Hand-over after the visit to the coast rescue service.

They want an uncrewed underwater vehicle on a tether, with a clear dome nose, to search the sea bed and inspect quays and wrecks where divers cannot stay. It comes with a wheeled cradle. They and their sister services would take about 12 a year.

**In the water**
- It works down to 200 m, in the sea and in lakes, for watches of 24 hours.
- It drives ahead and astern, turns on the spot, and goes up and down.
- The camera and its lamp look at least 70 degrees to each side, up and down. A scanning sonar, an altimeter and a strobe go along.
- It will bump quays and settle on gravel. Everything wet is sealed to IP68.

**Tether (theirs, neutrally buoyant)**
- It brings 380 V DC for 3,000 W, an earth and one optical fibre.
- Its strength member ends in two shackles for M8 eye bolts, and can pull with 1 kN.

**Safety**
- The stop button on the console takes power off the propellers within half a second, whatever the software does.
- Without power, the vehicle floats up.

**On the boat and ashore**
- At most 2.5 m long, 0.7 m wide and 0.85 m high.
- At most 200 kg with the water drained. The crane has one hook.
- In its cradle it passes a doorway of 1.2 m and stands in a bay 2.8 m long.
- The stations have a bench, a pillar drill and hand tools. The crew change battery, fuses and motor drives themselves, without a crane, and set the ballast without opening the hull.

**Price:** the middle of the market. They will pay for reliability, but not for show.

**Our means:** a small marine equipment shop that welds, folds, mills and turns, with the usual suppliers for castings, mouldings, printing, laminates, rubber, foam, springs, coatings and electronics.

## Design

## What 200 m and one hook ask

At 200 m the sea presses with 1,025 × 9.81 × 200 = 2.0 MPa. I size dry housings for 3 MPa. I estimate the vehicle at 180 kg; with a jerk of 1.2 the hook pulls 2,100 N, or 3,500 N while the hull is still full of water, up to 40 degrees off the vertical. The tether adds 1 kN at the stern.

## Keep only the electronics dry

| Choice | Taken | Rejected |
|---|---|---|
| Dry space | One 250 mm tube in a flooded hull | A dry 500 mm hull needs 20 mm of wall for the same hoop stress: π × 0.48 × 0.020 × 1.2 m × 2,700 = 98 kg, half the limit |
| Dome | Flooded, 4 mm wall, sealed camera inside | A dry dome at 10 MPa in acrylic: 3 × 240 / (2 × 10) = 36 mm |
| Vertical thrusters | Two in the bow | Amidships they would lift level, but the tube leaves 125 mm each side and a tunnel needs 156 mm |
| Thruster motors | Oil-filled, direct drive | In a dry pod, 3 MPa on a 12 mm shaft pushes with 340 N, and the seal holds back the full depth |

The tube is 600 mm long with a 10 mm wall. Hoop stress is 3 × 125 / 10 = 38 MPa. Elastic collapse is near 2.6 × 69,000 × (10/250)^2.5 / (600/250) = 24 MPa. That is more than depth asks; the ends, with their seal seats and M5 screws, set the stock. The 20 mm caps work harder: 1.24 × 3 × (100/20)² = 93 MPa, before the connector ports raise it.

Foam fills the hull round the tube. Nine stainless weights of 1.9 kg sit on a rail under the stern, outside the hull. With them, the centre of gravity lies an estimated 41 mm below the centre of buoyancy, which rights the vehicle with up to 1,766 N × 0.041 m, a little over 70 N m.

## Thrust, power and the stop

| Axis | Needed | Given |
|---|---|---|
| Two stern propellers, 176 mm | Drive and turn; thrust to be measured | 4 N m at 1,500 rpm each, 8 at peak |
| Two vertical propellers, 146 mm | 30 degrees of pitch: 72 × 0.5 / 0.68 m = 53 N for the pair | 2 N m at 2,500 rpm each; about 100 N each, to be tested |
| Camera tilt | 0.77 kg, 20 mm out of balance: 0.15 N m | 1 N m |
| Camera pan | About 2 kg, 80 mm off the axis, in air with the hull tilted 30 degrees: 0.8 N m | 1 N m |

The motors give 2.3 kW at the shafts and draw 54 A at 48 V, or 2.6 kW. A 3,000 W converter covers that; a 48 V, 20 Ah battery helps at peaks. At 8 N m, the 4 mm drive pin sees 8,000 / 12 / 12.6 = 53 MPa in shear. Two 6001 bearings take the thrust, and a spring-loaded piston keeps the pod's oil slightly above sea pressure.

Converter and drives sit on an aluminium bar bolted to the rear cap, which leads their heat into the sea.

The contactor's coil has three switches in series: an undervoltage relay on the tether supply, the fibre link and the controller. The stop button cuts the 380 V, so the relay acts without software.

## A bow that can see and take knocks

The camera sits in a yoke with its tilt axis 60 mm ahead of the pan axis, so it looks down past the pan joint. Both joints turn 80 degrees each way. A split band holds the dome by its skirt, so the acrylic has no holes.

Two 25 mm stainless tubes run round the dome and back into the skids. A flat wall meets them 50 mm ahead of the dome. At 1 kN a side, the 169 mm offset gives 169,000 / 770 = 220 MPa, so a harder knock bends the tube. It comes out after one screw at each end.

## Twelve a year: tools must be cheap

| Pieces | Material | Process and what it asks |
|---|---|---|
| Upper shell | HDPE | Rotational moulding; the hood overhangs the bow, so the mould splits on the centre line |
| Lower shell, tail covers | ASA | Vacuum forming; 2 degrees of draft, and only the outer face exact |
| Ducts, brow, nacelles, guards, propellers | PA12 | Powder printing; no tools for left and right hands |
| Rails, ribs, stern frame | Aluminium 6061-T6 | Cut from plate, drilled, tapped |
| Tube, flanges, caps, pod housings | Aluminium 6061-T6 | Turned; each seal seat in one chucking with its face |
| Collar, camera brackets | Aluminium 5052-H32 | Laser-cut, then rolled or folded |
| Dome | Acrylic | Blown and drawn from sheet, polished |
| Bumpers, lifting eye, weights | Stainless 316 | Bent or sawn; the eye's ends are turned to M16 before it is bent |
| Cradle | Steel S235 | Sawn, coped, welded |

The formed walls are 4.4 mm in 5 mm of room. Flange bolts clamp through metal sleeves, so the plastic floats and does not creep under them.

Motor stators and rotors, electronics, battery, servos, camera, lamp, sonar, altimeter, strobe, connectors, seals, bearings and castors are bought. The wet instruments are rated for 300 m.

## Cables, assembly and the way back in

Every cable leaves the tube through its rear cap. Leads to the bow run forward over the tube; those of the stern thrusters and tether pass grommets in the tail. The head's leads drop along the pan axis, so panning twists them but does not pull.

Frame, foam and upper shell go together first, then bow, tube and lower shell, then skids and ballast. The electronics rack is wired on the bench to the rear cap and slides in from aft. The tail closes last.

For service, four flange bolts, four lap screws and three cable plugs free the whole stern with its thrusters. With the rear cap's other plugs and the flange's eight screws out, the rack draws aft. In the cradle the tail rail stops it just short of 600 mm; to take it away, the vehicle stands on a bench. Changing the sonar needs the lower shell off; strobe and lifting eye need the tube out as well.

## Check against the brief

| Target | Verdict |
|---|---|
| 200 m, IP68 | Tube met by calculation; ported caps and seals to be pressure-tested |
| 24 hours | To be tested for heat; on the tether only |
| 380 V, 3,000 W, one fibre | Not yet shown: about 2.8 kW at rated load, with the instruments and the converter's loss, while the battery is not charging; peaks need the battery. The converter's current limit is set to 51 A at 55 V. At an estimated 95% efficiency the tether then gives 51 × 55 / 0.95 = 2,950 W at most, but at 93% 3,020 W, so the limit must follow the measured efficiency; the battery charges only when the thrusters leave power for it |
| Drive, turn, go up and down | To be tested |
| View of 70 degrees | Met: 80, though the bumpers cross the downward picture |
| Quays and gravel | Not shown: the speed at which 300 kg puts 1 kN on each bumper must be worked out; for gravel, see the weak spots |
| Tether pull, 1 kN | Met: pulled straight up or down, 1,000 N × 167 mm / 2,250 = 74 MPa at the boom's waist, and about 100 MPa at the bolt holes of the stern frame's lap, of 240 MPa |
| Stop within 0.5 s | To be tested; the relay is rated at 50 ms |
| Floats up | To be tested in a tank; estimated 16 N light in the sea, 6 N in fresh water |
| 2.5 × 0.7 × 0.85 m | Met: 2.20 × 0.63 × 0.73 m |
| 200 kg | To be weighed; estimated 180 kg |
| One hook | Met by calculation, with water still in the hull: the vehicle then weighs what its outline displaces, roughly 300 kg, and pulls 2,100 × 300 / 180 = 3,500 N. The eye's 18 mm bar takes 3,500 × 150 / 8 / 573 = 115 MPa at most for a straight pull, as the feet hold its legs; at 40 degrees to the side it takes 2,250 × 100 / 2 / 573 = 196 MPa at the feet, of 350 MPa. With 700 MPa of strength and 1.7 for a round section bent through, it breaks at about 1.7 × 700 / 196 = 6 times its load, where lifting gear should hold four; 16 mm bar of 580 MPa would break at 3.5 times. The feet stand 36 mm wide on the beam, as 24 mm would dig into it at four times the load. Each M16 end and its nut then hold 1,125 × 136 / 14 + 1,340 = 12,300 N, or 78 MPa. The beam takes about 1,750 × 96 / 2,200 = 76 MPa and, bent through, breaks at 1.5 × 290 / 76 = 5.7 times; a side pull twists it with 153 N m at each rib, where an M8 screw carries up to 4,300 N of its 25,000 N |
| Doorway 1.2 m, bay 2.8 m | Met: 1.04 m with castors swung out, 2.47 m long |
| Service without a crane | Met, once the hull is strapped to the cradle and a trestle holds up the rack's outer end: the battery clears the tube after 524 mm. The trestle isn't in the model yet and must be added |
| Ballast set from outside | Met: two screws from under the rail free each weight |
| Middle price | Not costed; to be priced for 12 a year before release |

Weak spots that stay open:

- The vehicle hangs about 7 degrees bow down, and the lift must pause while the hull drains. The eye must move 50 mm forward, and the service must say whether its crane holds 3,500 N.
- It does not rise level. Holding depth at rest takes 16 × 0.68 / 72, or 9 degrees of pitch. The buyer is to be asked whether that will do; otherwise a vertical thruster must go aft.
- In the cradle a person may lean on the bow, but not sit on it. Skids and pads begin 480 mm ahead of the centre of gravity; at 110 mm, about 180 N on the dome's tip would rock the vehicle, and with the tail off the margin would nearly vanish. With tail, rack and ballast all off, the rest balances an estimated (180 × 910 − 21 × 1,600 − 23 × 1,105 − 17 × 1,395) / 119 = 680 mm behind the collar's front edge, 250 mm behind the pads' front end. Unlashed, it then rocks at 1,167 × 250 / 720 = 405 N on the dome's tip. With 300 N there, the bar under the bearers' uprights takes 1,410 × 250 / 2,780 = 127 MPa, of 235 MPa. At sea and in service it stays lashed all the same. Against sitting, the cradle needs a prop under the bumpers.
- A narrow post can pass between the bumpers and reach the dome, and a stone between the runners can reach the altimeter. A bar across the bumpers and a frame round the altimeter must be added.
- Out of the water, the ballast rail's tip sags about 6 of its 7 mm over the skids' underside. Under water it sags little less, so gravel can reach it: the rail must be stiffer and hang higher.

design.py (build123d, millimetres) builds the pieces and their assembly, and ends with product, the parts list, where each made piece names the folder of its shop programs. Part 1 of 5:

FILE: design.py
"""Tethered observation submersible with a dome bow, in its cradle. y runs aft from the collar's front edge, x to port; heights are from the hull's axis."""

import functools
from math import atan2, cos, degrees, radians, sin, sqrt, tan
from typing import NamedTuple

from build123d import *


AXIS_HEIGHT = 1110
UP, DOWN, AFT, FORE, PORT, STARBOARD = (0, 0, 1), (0, 0, -1), (0, 1, 0), (0, -1, 0), (1, 0, 0), (-1, 0, 0)
SIDES = (-1, 1)  # starboard, port
LOW, HIGH = (Align.CENTER, Align.CENTER, Align.MIN), (Align.CENTER, Align.CENTER, Align.MAX)

# Metric screws: pitch, tap drill, clearance hole
PITCH = {3: 0.5, 4: 0.7, 5: 0.8, 6: 1, 8: 1.25, 10: 1.5, 16: 2}
TAP_DRILL = {3: 2.5, 4: 3.3, 5: 4.2, 6: 5, 8: 6.8, 10: 8.5, 16: 14}
CLEAR = {3: 3.4, 4: 4.5, 5: 5.5, 6: 6.6, 8: 9, 10: 11, 16: 17}
SINK = 2.24  # ISO 10642 head over its thread
WASHER = {4: (4.3, 9, 0.8), 5: (5.3, 10, 1), 6: (6.4, 12, 1.6), 8: (8.4, 16, 1.6), 16: (17, 30, 3)}
PORT_D, POWER_PORT_D, PORT_PITCH = 16, 20, 1.5  # M16 x 1.5 and M20 x 1.5 ports of bulkhead connectors
RING_GRIP, PIN_GRIP = 0.01, 0.02  # interference of a bearing ring, and of a dowel pin in its reamed hole
GLAND_CORD, GLAND_W, GLAND_DEPTH = 5.33, 7.2, 4.3  # static groove to ISO 3601-2; every O-ring is stretched about 2% on its groove

# Dome, band and collar
DOME_R, DOME_DEPTH, DOME_SIDE_R = 240, 290, 360
DOME_WALL, DOME_SKIRT, DOME_DRAFT, DOME_FLARE, DOME_PLAY = 4, 15, 2, 0.3, 0.8  # side and skirt flare for the tool; the skirt has play on the ring for cold water
DOME_FLANGE, DOME_FLANK_Y = 3.5, 3  # the skirt steps out behind a flank of 45 degrees
COLLAR_R, COLLAR_WALL, COLLAR_FRONT, COLLAR_REAR = 247, 3, 38.5, 285
COLLAR_IN = COLLAR_R - COLLAR_WALL
BAND_WIDTH, BAND_LIP, BAND_SPLIT, BAND_SCREW_Y = 38, 3, 0.5, 22
BAND_SCREWS = (10, 55, 125, 170)  # degrees from the top, on each half
COLLAR_SCREW_Y, COLLAR_SCREWS, COLLAR_SEAM = 45, (5, 130, 175), 1  # on each side
COLLAR_VENTS = [(4, 80, 10), (173, 80, 20), (187, 80, 20)]  # degrees from the top, y and diameter: the bow floods and drains here
LINING_T, LINING = 1, [(80, 52, 148), (24, 148, 262)]  # half angle, front and rear of a collar liner's band and tab
RING_FRONT, RING_SHOULDER, RING_REAR, RING_BORE = 9, DOME_SKIRT + 0.2, 51, 470
NECK_D, NECK_WALL, NECK_Y = 70, 10, 85
NECK_PCD, LINK_Z = NECK_D - NECK_WALL, 82

# Hull
HULL_R, SHELL, MOUTH_Y, MOUTH_R, SHOULDER_Y, TAIL_Y, TAIL_DEPTH = 250, 5, 415, 205, 560, 1320, 170
THROAT_Y, MOUTH_BLEND, SHOULDER_BLEND, SHOULDER_RUN = 309, 8, 60, (11, 150)  # the hull runs on as a throat from its cone to the ducts
LEDGE, LEDGE_EDGE, LEDGE_ROOT, SKIRT_Z, SKIRT_DRAFT, LEDGE_CORNER, SHELL_GAP = 20, 6, 7, -17, 2, 30, 1
LIP_INSET, LIP_EDGE, RAIL_INSET = 6.5, 7, 15  # the lower shell's lip lies inside the upper one's skirt, and the rail inside both
MOULDED_WALL, FORMED_WALL = 4.8, 4.4  # only a shell's outer face is exact, so its wall is thinner than its room on the frame
CORNER_FILL = 1  # a shell's wall gathers in its inside corners
FLANGE_X, FLANGE_NOSE, FLANGE_REAR_Y = 290, (228, 355), 1420
SHELF_X, SHELF_Y = 266, 1636  # stern shelf
BOLT_X, BOLT_FIRST, BOLT_PITCH = 265, 590, 95
FLANGE_BOLTS = [(226, 432), (247, 498), *[(BOLT_X, BOLT_FIRST + k * BOLT_PITCH) for k in range(9)], (BOLT_X - 3, BOLT_FIRST + 9 * BOLT_PITCH), (253, 1525)]
BLOCK_BOLTS, HULL_BOLTS, TAIL_BOLTS = FLANGE_BOLTS[2:4], FLANGE_BOLTS[:-2], FLANGE_BOLTS[-2:]
SLEEVE_D, SLEEVE_HEAD, BLOCK_SPACER_D, STERN_SPACER_D, SLEEVE_PLAY = 12, (18, 2), 16, 20, 2  # every bolt clamps metal on metal, and the shells float between
TAIL_SEAM, TAIL_PLAY = 1400, 0.5  # the tail comes off here, and the rack draws out aft; the short covers are located by their sleeves
GROMMETS, GROMMET_HOLE, WET_CABLE = [(-46, 76), (0, 56), (46, 76)], 25, 10  # x and z on the tail; the holes pass a plug
DRAINS, DRAIN_D, FITTING_HOLE, ACCESS_D = (690, 900, 1040, 1260), 20, 25, 22
VENTS, VENT_D, VENT_ANGLE = (520, 1290), 10, 4
HAND_HOLES, HAND_HOLE_W, HAND_HOLE_CORNER = [(445, 555), (1325, 1440)], 180, 40  # in the belly, ahead of the pressure tube and behind it

# Brow, hood and vertical ducts
DUCT_X, DUCT_Y, DUCT_BORE, DUCT_WALL = 140, 228, 150, 3
DUCT_EAR, DUCT_EAR_X, DUCT_SADDLE, LIFT_POD_Z, CONNECTOR_SLOT = 88, 46, (25, 32), 20, 34
DUCT_WEB, DUCT_WAYS, DUCT_WAY_H = 226, [(LINK_Z, 30), (-112, 50)], 16  # height and width of each way for cables
DUCT_SCREW_Y, DUCT_SCREWS, DUCT_BACK = 275, (95, 173), (8, 178)  # degrees from the top
MOUTH_Z, MOUTH_TILT, LOBE_R, LOBE_LIP = 214, 22, 100, 2
GRILLE_R, GRILLE_RIM, GRILLE_SUNK, GRILLE_LUG, GRILLE_SCREW_R = 76, (5, 4.6), 1.5, 1.5, 88
GRILLE_PITCH, GRILLE_WIRE = 13, 2
LOBE_FOOT = [(64, 228), (59.5, 180), (49, 132), (35, 99), (22, 108), (11, 160), (6, 228), (10, 292), (20, 335), (35, 350), (50, 332), (61, 285)]  # degrees from the top, y
BROW_IN, BROW_R, HOOD_ANGLE, HOOD_SEAM, HOOD_END, HOOD_ROOT = COLLAR_R + 0.3, 250.5, 58, 425, 535, 3
HOOD_SCREW_Y, HOOD_SCREWS, HOOD_BOW = 464, [13 * (k - 3.5) for k in range(8)], (12, 52)
BROW_SCREWS, TONGUE_SCREWS, TONGUE_FRONT = (-8, 8), [(-3, 270), (3, 270), (0, 190), (0, 130)], 118  # degrees from the top, and y
NOTCH_ANGLES, NOTCH_CORNER = [(15, 61), (126, 165)], 70  # where the ducts pass the collar
RUB_T, RUB_AT, RUB_ANGLE, RUB_SCREWS = 3, (-71, 71, -109, 109), 10.5, (-7.5, -2.5, 2.5, 7.5)  # rubbing strips round the throat: middle from the top, half length and screws in degrees

# Frame
PLATE, RAIL_T, RAIL_IN, RAIL_NOSE_X, RAIL_LUG_X, RAIL_BEAM_Y = 15, 30, 243, 155, 175, 1545
LAP_X, LAP_Y, LAP_SCREWS = 203, 1425, [(216, y) for _, y in TAIL_BOLTS]  # the stern frame lies in a half lap on each rail
BOW_RIB_Y = MOUTH_Y - 1 - PLATE
BOW_RIB_CENTRE, BOW_RIB_R, BOW_WINDOW, BOW_WINDOW_PCD = BOW_RIB_Y + PLATE / 2, MOUTH_R - SHELL, 124, 228
RAIL_END_SCREWS, RIB_SCREWS = (170, 200), (190, 225)
FOAM_T, FOAM_R, FOAM_GAP, FOAM_BOTTOM, FOAM_HOLE, FOAM_BAYS, FIRST_RIB = 104, 241, 27, -185, 9, (2, 3, 2), 581
RIBS = [FIRST_RIB + sum(n * FOAM_T + PLATE for n in FOAM_BAYS[:k]) for k in range(3)]
POST_RIBS = RIBS[1:]
STAYS, STAY_D = [(-45, 175), (45, 175)], 20  # they take the bow's overhang off the rails' end screws
BOW_FOAM_R, BOW_FOAM_T, BOW_FOAM_WAY, TAIL_FOAM_R, TAIL_FOAM_T = 198, 79.5, (150, 135), 224, 36
BELLY_T, BELLY_W, BELLY_TOP, LIMBER = 98, 260, -112, 32
RIB_R, TONGUE_X, CLAMP_X, CLAMP_EAR, POST_SEAT, KEEL_SEAT = 243, 170, 153, 40, -198, -226
TIE_RODS, TIE_ROD = [(80, 185), (190, 75)], 840
BEAM_W, BEAM_T, BEAM_TOP, BEAM_SPAN, BEAM_SCREW_X = 50, 20, 243, (562, 1240), 13
KEEL_W, KEEL_T, KEEL_SPAN = 60, 15, (784, 1624)
WEIGHT_W, WEIGHT_T, WEIGHT_L, WEIGHT_SCREW = 25, 50, 189, 13
WEIGHT_PLACES = [KEEL_SPAN[1] - 15 - k * (WEIGHT_W + 1) for k in range(17)]
WEIGHTS = WEIGHT_PLACES[2:7] + WEIGHT_PLACES[12:16]  # for sea water, behind and ahead of the rear hand hole; fresh water takes the seven aftmost places
KEEL_ANODES, BOW_ANODE_AT = (920, 1000), (0, -140)
CLIP_AT, CLIP_REACH, CLIP_T, CLIP_RISE = (71, 0), 16, 2, 8

# Fittings on top
EYE_Y, EYE_BAR, EYE_STEM, EYE_R, EYE_TOP, EYE_END, EYE_THREAD = 960, 18, 16, 75, 388, 197, 64
FOOT_AF, FOOT_TOP, SPIGOT_D = 30, 279, 24
FOOT_BASE = (36, 41, 255)  # an eye foot's diameter on the beam, and its flange's diameter and top
FOOT_SOCKET = (EYE_BAR + 0.05, 20)  # takes the plain shank, so that the thread ends 18 below the greatest bending moment
SONAR_Y, STROBE_Y, STROBE_SEAT = 645, 1206, 258
SONAR_BASE, SONAR_PLATE = (88, 263), (64, 4)  # diameter and top; diameter and thickness
STEM_END = 198

# Altimeter, under the throat
ALTIMETER, ALTIMETER_X, ALTIMETER_Y = (78, 96, 75), -73, 298  # size, middle and front
ALTIMETER_SEAT, ALTIMETER_POST_L, ALTIMETER_LUG, ALTIMETER_SCREW = -170, 73, 12, 18
ALTIMETER_TOP = ALTIMETER_SEAT - ALTIMETER_POST_L  # the whole case lies above the underside of the bumpers' runners, so that they and the skids take the ground

# Bumpers and skids
BUMPER_D, BUMPER_BENDS, BUMPER_X, BUMPER_Z, SKID_X, SKID_Z = 25, (250, 75, 75), 297, -36, 128, -316
BUMPER_WALL = 2
BLOCK_X, BLOCK_Y, BLOCK_BOTTOM, BLOCK_LIP, SOCKET = (256, 315), (512, 702), -54, -12, 45
FERRULE_D, FERRULE_L = (34, 28), 16
SKID_W, SKID_H, SKID_WALL, SKID_SPAN, PIN_IN = 40, 50, 3, (430, 1400), 25  # they reach forward to the altimeter, so that the vehicle stands with its stern stripped
POST_L = POST_SEAT - SKID_Z - SKID_H / 2
BUMPER_PATH = [(BUMPER_X, BLOCK_Y[0] + SOCKET, BUMPER_Z), (BUMPER_X, -105, BUMPER_Z), (SKID_X, -342, BUMPER_Z), (SKID_X, -290, SKID_Z), (SKID_X, SKID_SPAN[0] + SOCKET, SKID_Z)]

# Pressure tube and rack
TUBE_D, TUBE_BORE, TUBE_L, TUBE_Y, TUBE_Z, TUBE_SEAT = 250, 230, 600, 1000, -70, 235  # the seats have 2.5 of stock a side
TUBE_RIM, TUBE_RIM_L, TUBE_RAMP = 258, 48, 12  # the thick ends that hold seats and screws
TUBE_PCD, TUBE_SCREWS = 248, 8  # they hold 10 bar from inside; the relief valve opens at 0.7
TUBE_MOUTH, TUBE_MOUTH_L = 238, 5  # lead-in for the O-rings
LINER, LINER_SQUEEZE = 5, 1  # sheet, saddle and turned tube scatter by 0.45 together
ANCHOR_AT, ANCHOR_BAR, ANCHOR_D = (65, -15), 30, 15  # the two stays that hold the tube against sliding and turning, from its axis
SADDLE_R = TUBE_D / 2 + LINER - LINER_SQUEEZE
END_T, END_SPIGOT, END_BORE, CAP_D, CAP_T, CAP_SPIGOT, CAP_PCD, RACK_PCD = 16, 44, 196, 232, 20, 30, 214, 210
POWER_PORTS = {"port stern": (-62, 33), "starboard stern": (62, 33), "port vertical": (-36, 62), "starboard vertical": (36, 62), "tether": (58, -42)}  # on the rear cap, seen from aft
SIGNAL_PORTS = {"dome": (0, 72), "sonar": (-18, 33), "strobe": (18, 33), "depth": (-58, -42), "vacuum": (0, -50)}
RELIEF_PORT, CAP_ANODE, CAP_EARTH, TRAY_EARTH, LUG_T = (0, 62), (0, -92), (28, -72), (-85, 150), 2
COLD_BAR, COLD_FOOT, COLD_FILLET, COLD_SCREW = (110, 40, 166), (158, 14), 8, (71, 11)
DISC_D, DISC_T, DISC_WINDOW, FAN_Z, FAN_SCREW = 226, 10, 56, 48, 25  # the discs clear the tube's drawn bore by 2 all round
RACK_RODS, ROD_D, RACK_SPACER, GUIDE_D, GUIDE_L = [(-34, 85), (34, 85), (-90, -18), (90, -18)], 10, 120, 16, 15
TRAY_W, TRAY_T, TRAY_L, TRAY_TAB = 210, 4, 370, (30, 70)
TRAY_Y = TUBE_L / 2 - END_SPIGOT - RACK_SPACER - DISC_T - TRAY_L / 2
BATTERY, BATTERY_PAD, STRAP_T, STRAP_W, STRAP_Y, STRAP_SCREW_X = (150, 330, 78), 3, 2, 30, (-115, 115), 92
BATTERY_Y, BATTERY_STOP, BATTERY_STOP_SCREW = sum(STRAP_Y) / 2, (15, 12, 60), 20
COOLED_UNITS = {  # size, side of the cold bar (1 is its top), and places as x and distance from the cap
    "Tether converter": ((110, 140, 45), -1, [(0, 96)]),
    "Motor drive": ((50, 70, 22), 1, [(-27, 59), (27, 59), (-27, 131), (27, 131)]),
}
CONTACTOR_Y, CHARGER_Y = 50, -35
UNITS = {  # size, and places on the tray
    "Contactor": ((110, 60, 45), [(0, CONTACTOR_Y)]),
    "Battery charger": ((54, 70, 42), [(-37, CHARGER_Y)]),
    "Stop relay": ((36, 50, 35), [(-45, 125)]),
    "Auxiliary converter": ((60, 36, 20), [(45, -39)]),
    "Computer": ((80, 80, 32), [(-50, -122)]),
}
PROBE = (24, 10, 4)
BOARD, BOARD_T, BOARD_CORNER, BOARD_AT, BOARD_SCREW, STANDOFF = (90, 100), 1.6, 3, (50, -123), (40, 45), 12
BOARD_PLUGS = {"supply": (-3, 41), "contactor": (-22, 42), "drives": (20, 42), "strobe": (-38, 22), "computer": (-38, -4), "sonar": (-38, -24), "dome": (-22, -43), "fan": (-4, -43), "depth": (10, -43), "leak": (24, -43), "stop": (-38, 10.5)}

# Thruster pod: z along the shaft, 0 at the housing's propeller end
POD_D, POD_L, POD_SEAT, POD_SPIGOT, POD_SCREW_Z = 88, 160, 78, 24, 8
POD_MOUTH, POD_MOUTH_L = 79.6, 12  # wider than the O-rings, so that they pass the screw holes untouched
STATOR_D, ROTOR_D, STACK, ROTOR_BORE = 76, 40, (-122, -38), 14
SHAFT_D, SHAFT_ENDS, PIN_Z, POD_BEARING = 12, (-146, 80), 49, (12, 17.1, 28, 8)
THRUST_Z, SEAL_D, SEAL_END, SEAL_GRIP = -20, 23, 29.5, 0.06
SEAL_SEAT_L, SEAL_CHAMBER, SEAL_LEAD_IN = 6, 25, 3  # the seat's cup passes chamber and bleed hole untouched, and enters its bore over a cone of 18 degrees
CARRIER_FACE, CARRIER_PILOT, SPIDER_T, SPIDER_PCD = 16, 62, 12, 75
REAR_END, OIL_BORE, REAR_FLAT, POD_PORT_Z, NOSE_PCD, NOSE_FLANGE, NOSE_D, NOSE_TIP = -206, 56, 41, -177, 76, 8, 66, -244
FILL_Z, POD_ANODE_Z, OIL_PLUG_Z, OIL_PLUG_SEAT, OIL_PLUG_WELL = -197, -174, 8, 37, 12
PISTON_D, PISTON_L, PISTON_TOP, PISTON_STROKE = 48, 18, -204, (8, 12)  # out as the oil warms, and in: 25 ml of reserve
SPRING_SEATS, SPRING_D, SPRING_WIRE, SPRING_COILS, SPRING_FREE = (-239, -208), 30, 2.5, 5, 50  # 0.1 to 0.4 bar over the stroke, at 440 MPa at most
RINSE_D = 10  # the spring's pocket drains, and takes a fresh-water hose
HUB, HUB_D, HUB_PLAY, CONE_TIP = (46, SHAFT_ENDS[1]), (46, 36), 0.3, 100  # the cone seats on the shaft, and shuts the hub in against the drive pin
STERN_PROPELLER, LIFT_PROPELLER = (176, 160), (146, 80)  # diameter, pitch
STERN_X, STERN_Y, STERN_Z = 178, 1695, 82
GUARD_D, GUARD_WALL, GUARD_Z, VANE = 200, 8, (42, 88), 6
MESH_T, MESH_WIRE, MESH_RINGS, MESH_SPOKES, MESH_BOSS = 1.5, 1.2, (20, 48, 72), 32, 11
NACELLE_D, NACELLE_PLAY, NACELLE_FRONT = 95, 0.5, -156
STRUT = [(38, -16, 80, 44), (56, 0, 68, 30), (78, 17, 52, 23), (102, 33, 40, 20)]  # radius, middle along the shaft, chord, thickness
PYLON_Y, PYLON, PYLON_CORNER, PYLON_BOLT = 1590, (80, 84), 22, (24, 24)
BOOM_W, BOOM_WAIST, BOOM_SPAN, BOOM_BOLTS, BOOM_CLIPS = 120, (60, 1635, 1790), (1545, 1850), [(45, 1560), (45, 1610)], (1585, 1715)
SOCKET_BOLT, TETHER_EYE = (22, 1820), (46, 1832)

# Camera head
HEAD_Y, HEAD_Z, HEAD_RANGE, HEAD_OVERRUN = -40, 48, 80, 4
HEAD_CRANK, YOKE_KNEE = 60, 48  # the tilt axis lies ahead of the pan axis, so that the camera looks down past the pan joint
CAMERA_Y = HEAD_Y - HEAD_CRANK
ARM_T, ARM_W, ARM_BEND, PAN_DROP, TILT_X = 6, 84, 9, 100, -97
JOINT_D, JOINT_L, JOINT_PCD, HEAD_BEARING, SPINDLE_FACE, SPINDLE_PCD, SET_SCREW_Z, STOP_R = 52, 38, 42, (15, 17.9, 24, 5), 15, 26, -19, 33
BRACKET_TOP, SPLITTER, SPLITTER_SCREW = 120, (50, 36, 30), 32
COMPASS, COMPASS_Z, COMPASS_SCREW = (36, 30, 18), 215, 24  # high on the bow rib, over 300 from every motor
GUIDE_ARM_T, GUIDE_ARM_W, GUIDE_ARM_Z, GUIDE_ARM_SCREW, LEAD_HOLE = 2, 30, 170, (8, 110), 14
CAMERA_D, CAMERA_SPAN, CAMERA_FOOT, CAMERA_SCREWS, LENS_D, LENS_SUNK = 70, (-45, 55), 37, (-24, 4), 44, 6  # lengths from the tilt axis
LAMP_D, LAMP_SPAN, LAMP_AT, LAMP_SCREWS, LED_D, LED_SUNK = 54, (-14, 34), (-47, 44), (0, 22), 28, 3
MOUNT_T, MOUNT_END = 4, 16

# Cradle
CRADLE_X, CRADLE_HALF, CRADLE_TUBE, CRADLE_WALL, CRADLE_Z = 15, 365, 45, 2, -83
CRADLE_SEAM, CRADLE_NOSE, CRADLE_NOSE_R, CRADLE_TAIL, CRADLE_TAIL_R = -60, -405, 330, 2010, 100
POSTS = [-35 + 480 * k for k in range(5)]
CROSS_D, BEARER, BEARER_SPAN, PAD_T = 40, (50, 80), (420, 1450), 5
BEARER_TOP = SKID_Z - SKID_H / 2 - PAD_T
CROSS_Z, LOW_BAR_Z, FOOT_BAR_Z = BEARER_TOP - BEARER[1] - CROSS_D / 2, -695, -774
STRIP_W, STRIP_T, STRIP_SPAN = 55, 4, (400, 1500)
BASE, CASTOR_H, CASTOR_PLATE, CASTOR_BOLT, CASTORS, WHEEL = 50, 250, (110, 135, 12), (40, 52.5), (90, 1870), (200, 50)
CASTOR_TRAIL, CASTOR_TOP, CASTOR_RACE = 55, 5, (76, 16)
BASE_Z = CASTOR_H + CASTOR_PLATE[2] + BASE / 2 - AXIS_HEIGHT


# ---------------------------------------------------------------- features
class Bore(NamedTuple):
    """A drilled hole: its mouth, the way out of it, the drill and its depth; tapped or countersunk if given."""
    at: tuple
    out: tuple
    d: float
    depth: float
    tap: float = 0
    tap_depth: float = 0
    sink: float = 0
    pitch: float = 0
    through: bool = False

    def seat(self, lift=0):
        return facing(Vector(self.at) + Vector(self.out) * lift, self.out)


def facing(at, way):
    return Location(Plane(at, z_dir=way))


def tapped(at, out, m, deep):
    return Bore(at, out, TAP_DRILL[m], deep + 2.5 * PITCH[m], m, deep)


def tapped_through(at, out, m, thick):
    return Bore(at, out, TAP_DRILL[m], thick + 2.5 * PITCH[m], m, thick, through=True)


def clearance(at, out, m, thick, sunk=False):
    return Bore(at, out, CLEAR[m], thick + 0.5, sink=SINK * m * sunk)


def port(at, out, thick, d=PORT_D):
    return Bore(at, out, d - PORT_PITCH, thick + 4, d, thick, pitch=PORT_PITCH, through=True)


def drill(bores):
    """Cuts the holes from the part being built."""
    tools = []
    for b in bores:
        r, top = b.d / 2, (b.tap or b.d) / 2
        side = [(b.sink / 2, 0), (top, top - b.sink / 2)] if b.sink else [(top, 0)]
        side += [(top, -b.tap_depth), (r, -b.tap_depth)] if b.tap else []
        outline = Wire.make_polygon([(x, 0, z) for x, z in [(0, 0), *side, (r, -b.depth), (0, -b.depth - r * tan(radians(31)))]])
        tools.append(b.seat() * Solid.revolve(Face(outline), 360, Axis.Z))
    add(tools, mode=Mode.SUBTRACT)


def circle(pcd, count, start=0):
    return [(pcd / 2 * cos(radians(start + k * 360 / count)), pcd / 2 * sin(radians(start + k * 360 / count))) for k in range(count)]


def round_z(d, z, count, start=0):
    """Points on a cylinder about z, each with its way out."""
    return [((x * d, y * d, z), (2 * x, 2 * y, 0)) for x, y in circle(1, count, start)]


def on_hull(r, angle, y):
    """A point at an angle from the top toward port, and its way out."""
    s, c = sin(radians(angle)), cos(radians(angle))
    return (r * s, y, r * c), (s, 0, c)


def across(y):
    """A sketch plane with x to port and its y up, which extrudes forward from y."""
    return Plane.XZ.offset(-y)


def both(points):
    return [(s * x, y) for s in SIDES for x, y in points]


class Turned(NamedTuple):
    """A turned section as (diameter, z) from the low end up; a third number is the radius of an arc to that point. Grooves and recesses are (diameter, from z, to z)."""
    outside: list
    inside: list = ()
    grooves: list = ()
    recesses: list = ()
    edge: float = 0.5

    def loop(self):
        """The closed half section as (radius, z, arc), with its square outer corners chamfered."""
        inside = self.inside or [(0, self.outside[0][1]), (0, self.outside[-1][1])]
        ring = [(p[0] / 2, p[1], p[2] if len(p) > 2 else 0) for p in self.outside]
        ring += [(p[0] / 2, p[1], -q[2] if len(q) > 2 else 0) for p, q in zip(inside[::-1], [(), *inside[::-1]])]
        out = []
        for a, b, c in zip([ring[-1], *ring], ring, [*ring[1:], ring[0]]):
            u, v = Vector(b[0] - a[0], b[1] - a[1]), Vector(c[0] - b[0], c[1] - b[1])
            if self.edge and b[0] and not b[2] and not c[2] and min(u.length, v.length) > 2.1 * self.edge and u.normalized().cross(v.normalized()).Z > 0.999:
                u, v = u.normalized() * self.edge, v.normalized() * self.edge
                out += [(b[0] - u.X, b[1] - u.Y, 0), (b[0] + v.X, b[1] + v.Y, 0)]
            else:
                out.append(b)
        return out

    def sketch(self):
        loop, reach = self.loop(), max(p[0] for p in self.outside) / 2
        with BuildSketch(Plane.XZ) as section:
            with BuildLine():
                for a, b in zip(loop, [*loop[1:], loop[0]]):
                    RadiusArc(a[:2], b[:2], -b[2]) if b[2] else Line(a[:2], b[:2])
            make_face()
            for inner, outer, low, high in [(d / 2, reach + 1, a, b) for d, a, b in self.grooves] + [(0, d / 2, a, b) for d, a, b in self.recesses]:
                with Locations((inner, low)):
                    Rectangle(outer - inner, high - low, align=Align.MIN, mode=Mode.SUBTRACT)
        return section.sketch


def turned_part(profile, bores=()):
    with BuildPart() as part:
        revolve(profile.sketch(), Axis.Z)
        if bores:
            drill(bores)
    return part.part


class Folded(NamedTuple):
    """A bent strip: the corners of its middle line in a plane, its thickness, and the inside radius of each bend."""
    plane: Plane
    corners: list
    t: float
    radii: list

    def sketch(self):
        with BuildSketch(self.plane) as side:
            with BuildLine() as middle:
                FilletPolyline(*self.corners, radius=[r + self.t / 2 for r in self.radii])
            path = middle.wire()
            start, way = path @ 0, path % 0
            edge = Vector(-way.Y, way.X) * self.t / 2
            add(Shell.sweep(Edge.make_line(start - edge, start + edge), path).faces())
            section = [f if f.normal_at().Z > 0 else -f for f in side.faces()]
        return self.plane * Sketch(section[0].fuse(*section[1:]).faces()) if len(section) > 1 else self.plane * Sketch(section)


# ---------------------------------------------------------------- bow
def dome_face(inset):
    """The two arcs of the dome's outer face, or of a face inset from it, from the skirt to the crown."""
    side = Vector(DOME_R - DOME_SIDE_R, 0)
    crown_r = (DOME_SIDE_R**2 - side.X**2 - DOME_DEPTH**2) / (2 * (DOME_SIDE_R - DOME_DEPTH))
    crown = Vector(0, DOME_DEPTH - crown_r)
    knee = crown + (crown - side).normalized() * (crown_r - inset)
    foot = side + Vector(DOME_SIDE_R - inset, 0).rotate(Axis.Z, DOME_DRAFT)
    return [(2 * foot.X, foot.Y), (2 * knee.X, knee.Y, DOME_SIDE_R - inset), (0, DOME_DEPTH - inset, crown_r - inset)]


FLANK_END = DOME_FLANK_Y + DOME_FLANGE


def dome_side(inset):
    """The skirt and its flank, and then the face."""
    skirt, shift = DOME_R + DOME_FLANGE - inset, inset * tan(radians(22.5))
    return [(2 * (skirt + DOME_FLARE), -DOME_SKIRT), (2 * skirt, -FLANK_END - shift), (2 * (DOME_R + DOME_FLARE - inset), -DOME_FLANK_Y - DOME_FLARE - shift), *dome_face(inset)]


def make_dome():
    """A fairing of formed acrylic sheet. The sea stands on both sides of it, so it bears no pressure and bends no ray of light."""
    return turned_part(Turned(dome_side(0), dome_side(DOME_WALL), edge=0))


def on_ring(r, angle, z):
    """As on_hull, for pieces whose z runs aft and whose -y is up."""
    s, c = sin(radians(angle)), cos(radians(angle))
    return (r * s, -r * c, z), (s, -c, 0)


BAND_LIP_D = 2 * (COLLAR_IN - BAND_LIP)
BAND = Turned([(2 * COLLAR_R, 0), (2 * COLLAR_R, BAND_WIDTH)], [(BAND_LIP_D, 0), (BAND_LIP_D, FLANK_END - BAND_LIP), (2 * COLLAR_IN, FLANK_END), (2 * COLLAR_IN, BAND_WIDTH)], edge=0.4)
BAND_HOLES = [clearance(*on_ring(COLLAR_R, a, BAND_SCREW_Y), 3, COLLAR_WALL + 0.5, sunk=True) for a in BAND_SCREWS]


def make_dome_band():
    """Half of the split ring whose lip lies ahead of the dome's skirt, so that the acrylic needs no holes."""
    with BuildPart() as band:
        revolve(BAND.sketch(), Axis.Z)
        split(bisect_by=Plane.YZ.offset(BAND_SPLIT))
        drill(BAND_HOLES)
    return band.part


DOME_SPIGOT, RING_D = 2 * (DOME_R + DOME_FLANGE - DOME_WALL - DOME_PLAY), 2 * COLLAR_IN - 0.1
DOME_RING = Turned([(DOME_SPIGOT, RING_FRONT), (DOME_SPIGOT, RING_SHOULDER), (RING_D, RING_SHOULDER), (RING_D, RING_REAR)], [(RING_BORE, RING_FRONT), (RING_BORE, RING_REAR)])
DOME_RING_HOLES = [tapped_through(*on_ring(COLLAR_IN, s * a, y), m, COLLAR_IN - RING_BORE / 2 + 0.5)
                   for angles, y, m in ((BAND_SCREWS, BAND_SCREW_Y, 3), (COLLAR_SCREWS, COLLAR_SCREW_Y, 4)) for s in SIDES for a in angles]


def make_dome_ring():
    """Keeps the collar's mouth round, and carries dome and band."""
    return turned_part(DOME_RING, DOME_RING_HOLES)


NECK_FRONT_SCREWS, NECK_REAR_SCREWS = circle(NECK_PCD, 4, 45), circle(NECK_PCD, 8, 22.5)
NECK_HOLES = ([tapped((x, y, NECK_Y), DOWN, 5, 12) for x, y in NECK_FRONT_SCREWS] + [tapped((x, y, BOW_RIB_Y), UP, 5, 17) for x, y in NECK_REAR_SCREWS]
              + [tapped_through((s * NECK_D / 2, 0, DUCT_Y + e * DUCT_EAR), (s, 0, 0), 6, NECK_WALL + 0.5) for s in SIDES for e in SIDES])


def make_neck():
    """Carries the ducts, and with them collar and dome, and the camera head on its end."""
    return turned_part(Turned(*[[(d, NECK_Y), (d, BOW_RIB_Y)] for d in (NECK_D, NECK_D - 2 * NECK_WALL)], edge=0), NECK_HOLES)


COLLAR_MID = COLLAR_R - COLLAR_WALL / 2
RING_SCREWS, REAR_SCREWS = ([(s * a, y) for s in SIDES for a in angles] for angles, y in ((COLLAR_SCREWS, COLLAR_SCREW_Y), (DUCT_SCREWS, DUCT_SCREW_Y)))
COLLAR_HOLES = [(a, y, CLEAR[4]) for a, y in RING_SCREWS + REAR_SCREWS + TONGUE_SCREWS] + COLLAR_VENTS
COLLAR_NOTCHES = [sorted((s * a, s * b)) for s in SIDES for a, b in NOTCH_ANGLES]
NOTCH_FRONT = DUCT_Y - DUCT_BORE / 2 - 2


def make_collar():
    """Rolled sheet with its seam at the keel; four notches open the ducts."""
    with BuildPart() as collar:
        with BuildSketch(across(COLLAR_REAR)):
            Circle(COLLAR_R)
            Circle(COLLAR_IN, mode=Mode.SUBTRACT)
            with Locations((0, -COLLAR_R)):
                Rectangle(COLLAR_SEAM, 20, mode=Mode.SUBTRACT)
        extrude(amount=COLLAR_REAR - COLLAR_FRONT)
        for first, last in COLLAR_NOTCHES:
            corner, steps = degrees(NOTCH_CORNER / COLLAR_MID), [radians(15 * k) for k in range(7)]
            left = [(first + corner * (1 - cos(t)), NOTCH_FRONT + NOTCH_CORNER * (1 - sin(t))) for t in steps]
            right = [(last - corner * (1 - cos(t)), y) for t, (_, y) in zip(steps, left)][::-1]
            runs = [[(first, COLLAR_REAR + 5), left[0]], left, [left[-1], ((first + last) / 2, NOTCH_FRONT), right[0]], right, [right[-1], (last, COLLAR_REAR + 5)],
                    [(last, COLLAR_REAR + 5), ((first + last) / 2, COLLAR_REAR + 5), (first, COLLAR_REAR + 5)]]
            curve = {2: Edge.make_line, 3: Edge.make_three_point_arc, 7: lambda *p: Edge.make_spline(list(p))}
            wires = [Wire([curve[len(run)](*[Vector(on_hull(r, a, y)[0]) for a, y in run]) for run in runs]) for r in (COLLAR_IN - 10, COLLAR_R + 10)]
            walls = Shell.make_loft(wires, ruled=True)
            pieces = collar.part.split(walls, keep=Keep.ALL)
            add(max(pieces, key=lambda piece: piece.volume), mode=Mode.REPLACE)
        drill([Bore(*on_hull(COLLAR_R, a, y), d, COLLAR_WALL + 1) for a, y, d in COLLAR_HOLES])
    return collar.part


def make_collar_liner():
    """Keeps the sheet from drumming beside the thrusters, and the lamp's stray light out of the camera."""
    with BuildPart() as liner:
        for angle, front, rear in LINING:
            extrude(sector(COLLAR_IN - LINING_T, COLLAR_IN, angle, rear), rear - front)
    return liner.part


def spider_hub():
    with BuildSketch(Plane.XY.offset(CARRIER_FACE)) as hub:
        Circle(POD_D / 2)
        Circle(CARRIER_PILOT / 2 + 0.25, mode=Mode.SUBTRACT)
        with Locations(*circle(SPIDER_PCD, 4, 45)):
            Circle(CLEAR[5] / 2, mode=Mode.SUBTRACT)
    return hub.sketch


def duct(side):
    """The tunnel of a vertical thruster, with the vanes that carry the pod, a saddle for the neck, a web that shades the dome, and a back that closes the collar down to the hull's throat."""
    axis, (first, last), (root, height), throat = (DUCT_X, DUCT_Y), DUCT_BACK, DUCT_SADDLE, THROAT_Y - 0.5
    with BuildPart() as part:
        with Locations(axis):
            Cylinder(DUCT_BORE / 2 + DUCT_WALL, 2 * COLLAR_R)
        with BuildSketch():
            with Locations((root, DUCT_Y)):
                Rectangle(DUCT_EAR_X - root, 2 * DUCT_EAR + 20, align=(Align.MIN, Align.CENTER))
                Rectangle(DUCT_X - root, DUCT_BORE - 20, align=(Align.MIN, Align.CENTER))
        extrude(amount=height / 2, both=True)
        with BuildSketch(across(DUCT_Y + DUCT_WALL)):
            with Locations((SHELL_GAP / 2, 0)):
                Rectangle(DUCT_X, 2 * DUCT_WEB, align=(Align.MIN, Align.CENTER))
            for z, width in DUCT_WAYS:
                with Locations((0, z)):
                    SlotOverall(width, DUCT_WAY_H, mode=Mode.SUBTRACT)
        extrude(amount=DUCT_WALL)
        for outer, rear in ((COLLAR_R, COLLAR_REAR), (MOUTH_R, throat)):
            extrude(Rot(0, (first + last) / 2, 0) * sector(MOUTH_R - DUCT_WALL, outer, (last - first) / 2, rear), rear - COLLAR_REAR + DUCT_WALL)
        with BuildSketch(across(throat)):  # the flange runs on to the collar
            with Locations((FLANGE_NOSE[0], 0)):
                RectangleRounded(FLANGE_NOSE[0] - MOUTH_R + 2 * LEDGE_EDGE, 2 * LEDGE, LEDGE_EDGE, align=(Align.MAX, Align.CENTER))
        extrude(amount=throat - COLLAR_REAR + DUCT_WALL)
        with Locations(*[Rot(0, a, 0) * Pos(0, DUCT_SCREW_Y, COLLAR_R) for a in DUCT_SCREWS]):
            Box(16, 2 * (COLLAR_REAR - DUCT_SCREW_Y), 24, align=HIGH)
        with Locations(axis):
            Cylinder(DUCT_BORE / 2, 2 * COLLAR_R, mode=Mode.SUBTRACT)
        Cylinder(COLLAR_IN - 0.1, 1000, rotation=(90, 0, 0), mode=Mode.INTERSECT)
        Cylinder(NECK_D / 2, 1000, rotation=(90, 0, 0), mode=Mode.SUBTRACT)
        with BuildSketch(across(DUCT_Y)):
            with Locations((DUCT_X, -COLLAR_R)):
                SlotCenterToCenter(2 * (COLLAR_R + LIFT_POD_Z + POD_PORT_Z), CONNECTOR_SLOT, rotation=90)
        extrude(amount=DUCT_BORE, mode=Mode.SUBTRACT)
        extrude(Pos(*axis, LIFT_POD_Z) * spider_hub(), SPIDER_T)
        with BuildSketch(Plane.XY.offset(LIFT_POD_Z + CARRIER_FACE)):
            with Locations(axis), PolarLocations((POD_D + DUCT_BORE) / 4, 4):
                Rectangle((DUCT_BORE - POD_D) / 2 + 4, 2 * VANE)
        extrude(amount=SPIDER_T)
        drill([clearance((DUCT_EAR_X, DUCT_Y + s * DUCT_EAR, 0), PORT, 6, 14) for s in SIDES] + [Bore(*on_hull(COLLAR_IN, a, DUCT_SCREW_Y), 5, 11) for a in DUCT_SCREWS])
        if side < 0:
            mirror(about=Plane.YZ, mode=Mode.REPLACE)
    return part.part


def make_starboard_duct():
    return duct(-1)


def make_port_duct():
    return duct(1)


def mouth(side):
    """The tilted face of a brow lobe, with x outboard."""
    tilt = radians(MOUTH_TILT)
    return Plane((side * DUCT_X, DUCT_Y, MOUTH_Z), x_dir=(side * cos(tilt), 0, -sin(tilt)), z_dir=(side * sin(tilt), 0, cos(tilt)))


def sector(inner, outer, angle, y):
    with BuildSketch(across(y)) as face:
        Circle(outer)
        if inner:
            Circle(inner, mode=Mode.SUBTRACT)
        reach = 2 * outer * tan(radians(angle))
        Polygon((0, 0), (reach, 2 * outer), (-reach, 2 * outer), align=None, mode=Mode.INTERSECT)
    return face.sketch


GRILLE_SCREWS = circle(2 * GRILLE_SCREW_R, 4)


def make_brow():
    """Two lobes round the ducts' mouths, on a plate that continues the hull's top."""
    def lobe(side):
        top = [mouth(side).from_local_coords((x, -side * y)) for x, y in circle(2 * LOBE_R, len(LOBE_FOOT))]
        foot = [Vector(on_hull(BROW_IN + LOBE_LIP, side * a, y)[0]) for a, y in LOBE_FOOT]
        root = [mouth(side).offset(-130).from_local_coords(tuple(mouth(side).to_local_coords(p))[:2]) for p in foot]
        return Solid.make_loft([Wire([Edge.make_spline(row, periodic=True, parameters=list(range(len(row) + 1)))]) for row in (top, foot, root)], ruled=True)

    with BuildPart() as brow:
        extrude(sector(BROW_IN - 1, BROW_R, HOOD_ANGLE, HOOD_SEAM), HOOD_SEAM - COLLAR_REAR - 1)
        add([lobe(s) for s in SIDES])
        Cylinder(BROW_IN, 1000, rotation=(90, 0, 0), mode=Mode.SUBTRACT)
        extrude(sector(COLLAR_IN - 10, COLLAR_IN - 0.1, 6, COLLAR_REAR + 12), COLLAR_REAR + 12 - TONGUE_FRONT)  # tongue under the collar
        extrude(sector(COLLAR_IN - 10, BROW_IN + 1, 6, COLLAR_REAR + 12), 10)
        for s in SIDES:
            with BuildSketch(mouth(s)):
                Circle(GRILLE_R)
            extrude(amount=DUCT_BORE, dir=DOWN, both=True, mode=Mode.SUBTRACT)
            with BuildSketch(mouth(s).offset(-GRILLE_SUNK)):
                Circle(GRILLE_R + GRILLE_RIM[0] + 0.5)
            extrude(amount=2 * GRILLE_SUNK, mode=Mode.SUBTRACT)
        drill([clearance(*on_hull(BROW_R, a, BOW_RIB_CENTRE), 5, 4) for a in BROW_SCREWS] + [Bore(*on_hull(COLLAR_IN, a, y), 5, 11) for a, y in TONGUE_SCREWS]
              + [Bore(tuple(mouth(s).from_local_coords(p)), tuple(mouth(s).z_dir), 1.8, 10) for s in SIDES for p in GRILLE_SCREWS])
    return brow.part


# ---------------------------------------------------------------- hull
TOOL_FRONT = THROAT_Y - 30


def round_hull(inset):
    """The hull before its bow is drawn in; it steps down under the brow."""
    step_y, drop = HOOD_SEAM + inset * tan(radians(22.5)), HULL_R - COLLAR_R
    with BuildPart() as body:
        with BuildSketch():
            with BuildLine():
                Polyline((0, TAIL_Y + TAIL_DEPTH - inset), (0, TOOL_FRONT - 20), (COLLAR_R - inset, TOOL_FRONT - 20), (COLLAR_R - inset, step_y), (HULL_R - inset, step_y + drop), (HULL_R - inset, TAIL_Y))
                EllipticalCenterArc((0, TAIL_Y), HULL_R - inset, TAIL_DEPTH - inset, start_angle=0, arc_size=90)
            make_face()
        revolve(axis=Axis.Y)
    return body.part


def cheeks(inset, hooded):
    """What throat and cone take off the round hull: all round, or on each side under the hood."""
    with BuildPart() as cut:
        with BuildSketch(Plane.XY.rotated((0, 90, 0))):
            with BuildLine():
                shoulder = Vector(HULL_R - 1, SHOULDER_Y)
                side = FilletPolyline((MOUTH_R, TOOL_FRONT - 40), (MOUTH_R, MOUTH_Y), shoulder, shoulder + SHOULDER_RUN, radius=[MOUTH_BLEND, SHOULDER_BLEND])
                Polyline(side @ 1, (FLANGE_X, (side @ 1).Y), (FLANGE_X, (side @ 0).Y), side @ 0)
            make_face()
            if inset:
                offset(amount=inset, kind=Kind.INTERSECTION)
        revolve(axis=Axis.Y)
        if hooded:
            wall = Plane.YZ.rotated((0, HOOD_ANGLE, 0)).offset(-inset)
            split(bisect_by=Plane.XY)
            split(bisect_by=wall)
            outline = cut.faces().filter_by(wall)[0].edges()
            fillet([e for e in outline if abs((e % 0.5).Y) > 0.5 and Vector(e.center().X, e.center().Z).length < FLANGE_X - 1], HOOD_ROOT + inset)
            mirror(about=Plane.YZ)
    return cut.part


def flange_plan(inset):
    half = [(FLANGE_NOSE[0], TOOL_FRONT - 60), FLANGE_NOSE, (FLANGE_X, SHOULDER_Y), (FLANGE_X, FLANGE_REAR_Y), (SHELF_X, SHELF_Y)]
    with BuildSketch() as plan:
        Polygon(*half, *[(-x, y) for x, y in half[::-1]], align=None)
        fillet([v for v in plan.vertices() if v.Y > THROAT_Y], LEDGE_CORNER)
        if inset:
            offset(amount=-inset, kind=Kind.INTERSECTION)
    return plan.sketch


@functools.cache
def half_hull(upper, inset=0, below=0):
    """The solid under a shell's outer face, or under a face inset from it. The upper shell has the hood, and a skirt that is the flange's whole face."""
    rim_z, tuck, edge = (SKIRT_Z, 0, LEDGE_EDGE) if upper else (0, LIP_INSET, LIP_EDGE)
    with BuildPart() as half:
        add(round_hull(inset))
        add(cheeks(inset, upper), mode=Mode.SUBTRACT)
        split(bisect_by=Plane.XY.offset(5))
        ledge = Pos(0, 0, rim_z - below) * flange_plan(tuck + inset - below * tan(radians(SKIRT_DRAFT)))
        extrude(ledge, LEDGE - inset - rim_z + below, taper=SKIRT_DRAFT)
        split(bisect_by=across(TOOL_FRONT), keep=Keep.BOTTOM)
        middle = flange_plan(tuck + inset + 4).faces()[0]
        for at_root, radius in ((True, LEDGE_ROOT + inset), (False, edge - inset + CORNER_FILL * bool(inset))):
            deck = half.faces().filter_by(Plane.XY).sort_by(Axis.Z)[-1]
            fillet([e for e in deck.edges() if e.center().Y > TOOL_FRONT + 1 and middle.is_inside((e.center().X, e.center().Y, 0)) == at_root], radius)
    return half.part


def on_tail(x, z, lift=0):
    """A point of the tail's outer face, and its way out."""
    aft = TAIL_DEPTH * sqrt(1 - (x**2 + z**2) / HULL_R**2)
    out = Vector(x / HULL_R**2, aft / TAIL_DEPTH**2, z / HULL_R**2).normalized()
    return tuple(Vector(x, TAIL_Y + aft, z) + out * lift), tuple(out)


PYLON_BOLTS = [(STERN_X + a * PYLON_BOLT[0], PYLON_Y + b * PYLON_BOLT[1]) for a in SIDES for b in SIDES]
STERN_BOLTS = BOOM_BOLTS + PYLON_BOLTS
EYE_LEGS = (EYE_Y - EYE_R, EYE_Y + EYE_R)
FITTINGS = (SONAR_Y, *EYE_LEGS, STROBE_Y)


def ledge_holes(points, d):
    return [Bore((x, y, LEDGE + 1), UP, d, SHELL + 2) for x, y in both(points)]


def wall_hole(r, angle, y, d):
    return Bore(*on_hull(r + 1, angle, y), d, SHELL + 3)


ALTIMETER_POSTS = [(ALTIMETER_X + s * ALTIMETER_SCREW, BOW_RIB_CENTRE) for s in SIDES]
THROAT_HOLES = [wall_hole(MOUTH_R, at + a, BOW_RIB_CENTRE, CLEAR[5]) for at in RUB_AT[:2] for a in RUB_SCREWS]
UPPER_HOLES = (ledge_holes(HULL_BOLTS, SLEEVE_D + SLEEVE_PLAY) + THROAT_HOLES + [wall_hole(HULL_R, 0, y, FOOT_BASE[0] + 1 if y in EYE_LEGS else FITTING_HOLE) for y in FITTINGS] + [wall_hole(HULL_R, VENT_ANGLE, y, VENT_D) for y in VENTS]
               + [wall_hole(HULL_R, a, HOOD_SCREW_Y, CLEAR[4]) for a in HOOD_SCREWS] + [wall_hole(COLLAR_R, a, BOW_RIB_CENTRE, CLEAR[6]) for a in BROW_SCREWS])
LOWER_HOLES = (ledge_holes([p for p in HULL_BOLTS if p not in BLOCK_BOLTS], SLEEVE_D + SLEEVE_PLAY) + ledge_holes(BLOCK_BOLTS, BLOCK_SPACER_D + SLEEVE_PLAY) + THROAT_HOLES
               + [wall_hole(HULL_R, 0, y, DRAIN_D) for y in DRAINS] + [wall_hole(HULL_R, 0, y, FITTING_HOLE) for y in POST_RIBS]
               + [Bore((s * SKID_X, y, 224), UP, FITTING_HOLE, 25) for s in SIDES for y in POST_RIBS] + [Bore((-x, y, MOUTH_R), UP, FITTING_HOLE, 38) for x, y in ALTIMETER_POSTS])
UPPER_TAIL_HOLES = ledge_holes(TAIL_BOLTS, SLEEVE_D + TAIL_PLAY) + ledge_holes(STERN_BOLTS, STERN_SPACER_D + SLEEVE_PLAY) + [Bore(*on_tail(x, z, 1), GROMMET_HOLE, SHELL + 3) for x, z in GROMMETS]
LOWER_TAIL_HOLES = ledge_holes(TAIL_BOLTS, SLEEVE_D + TAIL_PLAY) + ledge_holes(STERN_BOLTS + LAP_SCREWS, ACCESS_D)  # the cover drops past the stern's nuts and bolts

def hand_hole(span):
    """Reaches plugs, valves and anodes with the vehicle in its cradle, and lets the sea past the caps."""
    with BuildSketch() as opening:
        with Locations((0, sum(span) / 2)):
            RectangleRounded(HAND_HOLE_W, span[1] - span[0], HAND_HOLE_CORNER)
    return opening.sketch


def shell(upper, holes, hand_holes=(), tail=False):
    with BuildPart() as part:
        add(half_hull(upper))
        split(bisect_by=across(THROAT_Y), keep=Keep.BOTTOM)
        add(half_hull(upper, MOULDED_WALL if upper and not tail else FORMED_WALL, 5), mode=Mode.SUBTRACT)
        split(bisect_by=across(TAIL_SEAM + SHELL_GAP * tail), keep=Keep.BOTTOM if tail else Keep.TOP)
        for span in hand_holes:
            extrude(hand_hole(span), HULL_R + 1, mode=Mode.SUBTRACT)
        drill(holes)
    return part.part


def make_upper_shell():
    """One moulding with the hood that overhangs its bow, so the mould parts on the centre line."""
    with BuildPart() as part:
        add(shell(True, UPPER_HOLES))
        for r, front, rear in ((COLLAR_R, THROAT_Y, HOOD_SEAM + 2), (HULL_R, HOOD_SEAM + 3, HOOD_END)):
            with BuildSketch(across(rear)):
                with Locations(*[Rot(0, 0, s * HOOD_ANGLE) * Pos(s * MOULDED_WALL, r - MOULDED_WALL) for s in SIDES]):
                    Rectangle(2 * CORNER_FILL, 2 * CORNER_FILL, rotation=45)
            extrude(amount=rear - front)
    return part.part


def make_lower_shell():
    return shell(False, LOWER_HOLES, HAND_HOLES)


def make_upper_tail_cover():
    return shell(True, UPPER_TAIL_HOLES, tail=True)


def make_lower_tail_cover():
    return shell(False, LOWER_TAIL_HOLES, HAND_HOLES[1:], tail=True)


HOOD_BOW_HOLES = [tapped_through(*on_hull(HULL_R - SHELL, a, 0), 4, HOOD_BOW[0] + 0.5) for a in HOOD_SCREWS]


def make_hood_bow():
    """Keeps the hood round between the bow rib and the first arch."""
    size, angle = HOOD_BOW
    with BuildPart() as bow:
        extrude(sector(HULL_R - SHELL - size, HULL_R - SHELL, angle, size / 2), size)
        drill(HOOD_BOW_HOLES)
    return bow.part


# ---------------------------------------------------------------- frame
RAIL_FRONT = BOW_RIB_Y + PLATE


def rail_holes(side):
    bolts = FLANGE_BOLTS + LAP_SCREWS + [(x, y) for x in RIB_SCREWS for y in RIBS]
    return ([clearance((side * x, y, -RAIL_T / 2), DOWN, 8, RAIL_T if y < LAP_Y else RAIL_T / 2) for x, y in bolts]
            + [tapped((side * x, RAIL_FRONT, 0), FORE, 8, 18) for x in RAIL_END_SCREWS])


def rail(side):
    """Fills the flange between the shells, and ends in the tongue on which the stern frame lies."""
    lugs = [p for y in RIBS[1:] for p in ((RAIL_IN, y - 45), (RAIL_LUG_X, y - 15), (RAIL_LUG_X, y + 15), (RAIL_IN, y + 45))]
    end = RAIL_BEAM_Y - 2
    inner = [(RAIL_NOSE_X, RAIL_FRONT), (RAIL_NOSE_X, RAIL_FRONT + 35), (RAIL_LUG_X, RAIL_FRONT + 60), (RAIL_LUG_X, RIBS[0] + 15), (RAIL_IN, RIBS[0] + 45), *lugs,
             (RAIL_IN, LAP_Y - 55), (LAP_X, LAP_Y - 10), (LAP_X, end)]
    with BuildPart() as part:
        with BuildSketch(Plane.XY.offset(-RAIL_T / 2)) as plan:
            Polygon(*[(side * x, y) for x, y in [*inner, (FLANGE_X, end), (FLANGE_X, RAIL_FRONT)][::-side]], align=None)
            fillet([v for v in plan.vertices() if RAIL_FRONT < v.Y < end and abs(v.X) < FLANGE_X], 12)
            add(flange_plan(RAIL_INSET), mode=Mode.INTERSECT)
        extrude(amount=RAIL_T, dir=UP)
        with Locations((0, LAP_Y, 0)):
            Box(2 * FLANGE_X, SHELF_Y - LAP_Y, RAIL_T, align=(Align.CENTER, Align.MIN, Align.MIN), mode=Mode.SUBTRACT)
        drill(rail_holes(side))
    return part.part


def make_starboard_rail():
    return rail(-1)


def make_port_rail():
    return rail(1)


STERN_FRAME_HOLES = ([clearance((x, y, RAIL_T / 2), UP, 8, RAIL_T) for x, y in both(STERN_BOLTS)] + [clearance((x, y, RAIL_T / 2), UP, 8, RAIL_T / 2) for x, y in both(TAIL_BOLTS)]
                     + [tapped_through((x, y, RAIL_T / 2), UP, 8, RAIL_T / 2) for x, y in both(LAP_SCREWS)])


def make_stern_frame():
    """Carries stern thrusters, tether boom and upper tail cover. With four flange bolts, four lap screws and three plugs undone they come off as one, while the vehicle stands on its skids."""
    with BuildPart() as frame:
        with BuildSketch():
            add(flange_plan(RAIL_INSET))
            split(bisect_by=Plane.XZ.offset(-LAP_Y - 2), keep=Keep.BOTTOM)
            with Locations((0, RAIL_BEAM_Y)):
                RectangleRounded(2 * LAP_X, 2 * (RAIL_BEAM_Y - LAP_Y), 12, align=(Align.CENTER, Align.MAX), mode=Mode.SUBTRACT)
        extrude(amount=RAIL_T / 2)
        with BuildSketch():
            add(flange_plan(RAIL_INSET))
            split(bisect_by=Plane.XZ.offset(-RAIL_BEAM_Y), keep=Keep.BOTTOM)
        extrude(amount=-RAIL_T / 2)
        drill(STERN_FRAME_HOLES)
    return frame.part


BOW_RIB_TOP, COMPASS_PLACE = COLLAR_R - SHELL, Location(Plane((0, BOW_RIB_Y, COMPASS_Z), x_dir=PORT, z_dir=FORE))
BOW_RIB_NECK = [clearance((x, RAIL_FRONT, z), AFT, 5, PLATE) for x, z in NECK_REAR_SCREWS]
BOW_RIB_HOLES = (BOW_RIB_NECK + [clearance((x, RAIL_FRONT, z), AFT, 8, PLATE) for x, z in both([(x, 0) for x in RAIL_END_SCREWS]) + STAYS]
                 + [tapped_through((x, RAIL_FRONT, z), AFT, m, PLATE) for m, spots in ((6, [BOW_ANODE_AT]), (5, both([CLIP_AT])), (4, both([(COMPASS_SCREW, COMPASS_Z)]))) for x, z in spots]
                 + [tapped(*on_hull(BOW_RIB_TOP, a, BOW_RIB_CENTRE), 5, 13) for a in BROW_SCREWS] + [tapped(*on_hull(BOW_RIB_R, at + a, BOW_RIB_CENTRE), 4, 10) for at in RUB_AT for a in RUB_SCREWS]
                 + [tapped((x, y, ALTIMETER_SEAT), DOWN, 8, 17) for x, y in ALTIMETER_POSTS])


def make_bow_rib():
    with BuildPart() as rib:
        with BuildSketch(across(RAIL_FRONT)):
            Circle(BOW_RIB_R)
            RectangleRounded(2 * RAIL_END_SCREWS[1] + RAIL_T, RAIL_T - 2, 6)
            add(across(0).to_local_coords(sector(0, BOW_RIB_TOP, 12, 0)))
            split(bisect_by=Plane.XZ.offset(-ALTIMETER_SEAT), keep=Keep.BOTTOM)
            Circle(NECK_D / 2 - NECK_WALL - 5, mode=Mode.SUBTRACT)
            with Locations(*circle(BOW_WINDOW_PCD, 4, 45)):
                Circle(BOW_WINDOW / 2, mode=Mode.SUBTRACT)
        extrude(amount=PLATE)
        drill(BOW_RIB_HOLES)
    return rib.part


RUB_HOLES = [clearance(*on_hull(MOUTH_R + RUB_T, a, 0), 4, RUB_T) for a in RUB_SCREWS]


def make_rubbing_strip():
    """Holds a shell's throat down on the bow rib, and takes the rub of the tether."""
    with BuildPart() as strip:
        extrude(sector(MOUTH_R, MOUTH_R + RUB_T, RUB_ANGLE, PLATE / 2), PLATE)
        drill(RUB_HOLES)
    return strip.part


STAY_L = RIBS[0] - PLATE / 2 - RAIL_FRONT
STAY_HOLES = [tapped((0, 0, z), way, 8, 18) for z, way in ((0, DOWN), (STAY_L, UP))]


def make_bow_stay():
    with BuildPart() as stay:
        Cylinder(STAY_D / 2, STAY_L, align=LOW)
        drill(STAY_HOLES)
    return stay.part


BEAM_SEAT = BEAM_TOP - BEAM_T
ARCH_HOLES = ([tapped((x, 0, RAIL_T / 2), DOWN, 8, 22) for x, _ in both([(x, 0) for x in RIB_SCREWS])] + [tapped((s * CLAMP_X, 0, TUBE_Z), DOWN, 8, 22) for s in SIDES]
              + [tapped((s * BEAM_SCREW_X, 0, BEAM_SEAT), UP, 8, 22) for s in SIDES] + [clearance((x, PLATE / 2, z), AFT, 8, PLATE) for x, z in both(TIE_RODS)]
              + [clearance((x, PLATE / 2, z), AFT, 8, PLATE, sunk=True) for x, z in STAYS])


def make_arch_rib():
    with BuildPart() as rib:
        with BuildSketch(across(PLATE / 2)):
            Circle(RIB_R)
            split(bisect_by=Plane.XZ.offset(-RAIL_T / 2), keep=Keep.BOTTOM)
            with Locations((0, TUBE_Z)):
                Rectangle(2 * TONGUE_X, RAIL_T - TUBE_Z, align=(Align.CENTER, Align.MIN))
                Circle(SADDLE_R, mode=Mode.SUBTRACT)
            with Locations((0, BEAM_SEAT)):
                Rectangle(BEAM_W + 1, 2 * BEAM_T, align=(Align.CENTER, Align.MIN), mode=Mode.SUBTRACT)
            with Locations((0, 132)):
                SlotOverall(100, 64, rotation=90, mode=Mode.SUBTRACT)
            with Locations(*both([(115, 108)])):
                Circle(52, mode=Mode.SUBTRACT)
        extrude(amount=PLATE)
        drill(ARCH_HOLES)
    return rib.part


CLAMP_HOLES = [clearance((s * CLAMP_X, 0, TUBE_Z), UP, 8, CLAMP_EAR) for s in SIDES]
LOWER_RIB_HOLES = CLAMP_HOLES + [tapped((s * SKID_X, 0, POST_SEAT), DOWN, 8, 26) for s in SIDES] + [tapped((0, 0, KEEL_SEAT), DOWN, 8, 19)]
ANCHOR_HOLES = [clearance((x, -PLATE / 2, TUBE_Z + z), FORE, 6, PLATE) for x, z in both([ANCHOR_AT])]


def lower_rib(holes, bar=0):
    half = [(40, KEEL_SEAT), (100, POST_SEAT), (SKID_X + 13, POST_SEAT), (SKID_X + 13, TUBE_Z - CLAMP_EAR), (TONGUE_X, TUBE_Z - CLAMP_EAR), (TONGUE_X, TUBE_Z)]
    with BuildPart() as rib:
        with BuildSketch(across(PLATE / 2)):
            Polygon(*half, *[(-x, z) for x, z in half[::-1]], align=None)
            with Locations((0, TUBE_Z)):
                Circle(SADDLE_R, mode=Mode.SUBTRACT)
                if bar:
                    Rectangle(2 * TONGUE_X, bar, align=(Align.CENTER, Align.MAX))
        extrude(amount=PLATE)
        drill(holes)
    return rib.part


def make_lower_rib():
    return lower_rib(LOWER_RIB_HOLES)


def make_anchor_rib():
    """The foremost lower rib, with a bar across it to which the front cap is stayed."""
    return lower_rib(CLAMP_HOLES + ANCHOR_HOLES, ANCHOR_BAR)


TUBE_STAY_L = TUBE_Y - TUBE_L / 2 - END_T - CAP_T - RIBS[0] - PLATE / 2
TUBE_STAY = Turned([(ANCHOR_D, 0), (ANCHOR_D, TUBE_STAY_L)], [(CLEAR[6], 0), (CLEAR[6], TUBE_STAY_L)])


def make_tube_stay():
    return turned_part(TUBE_STAY)


LINER_ANGLE = 88
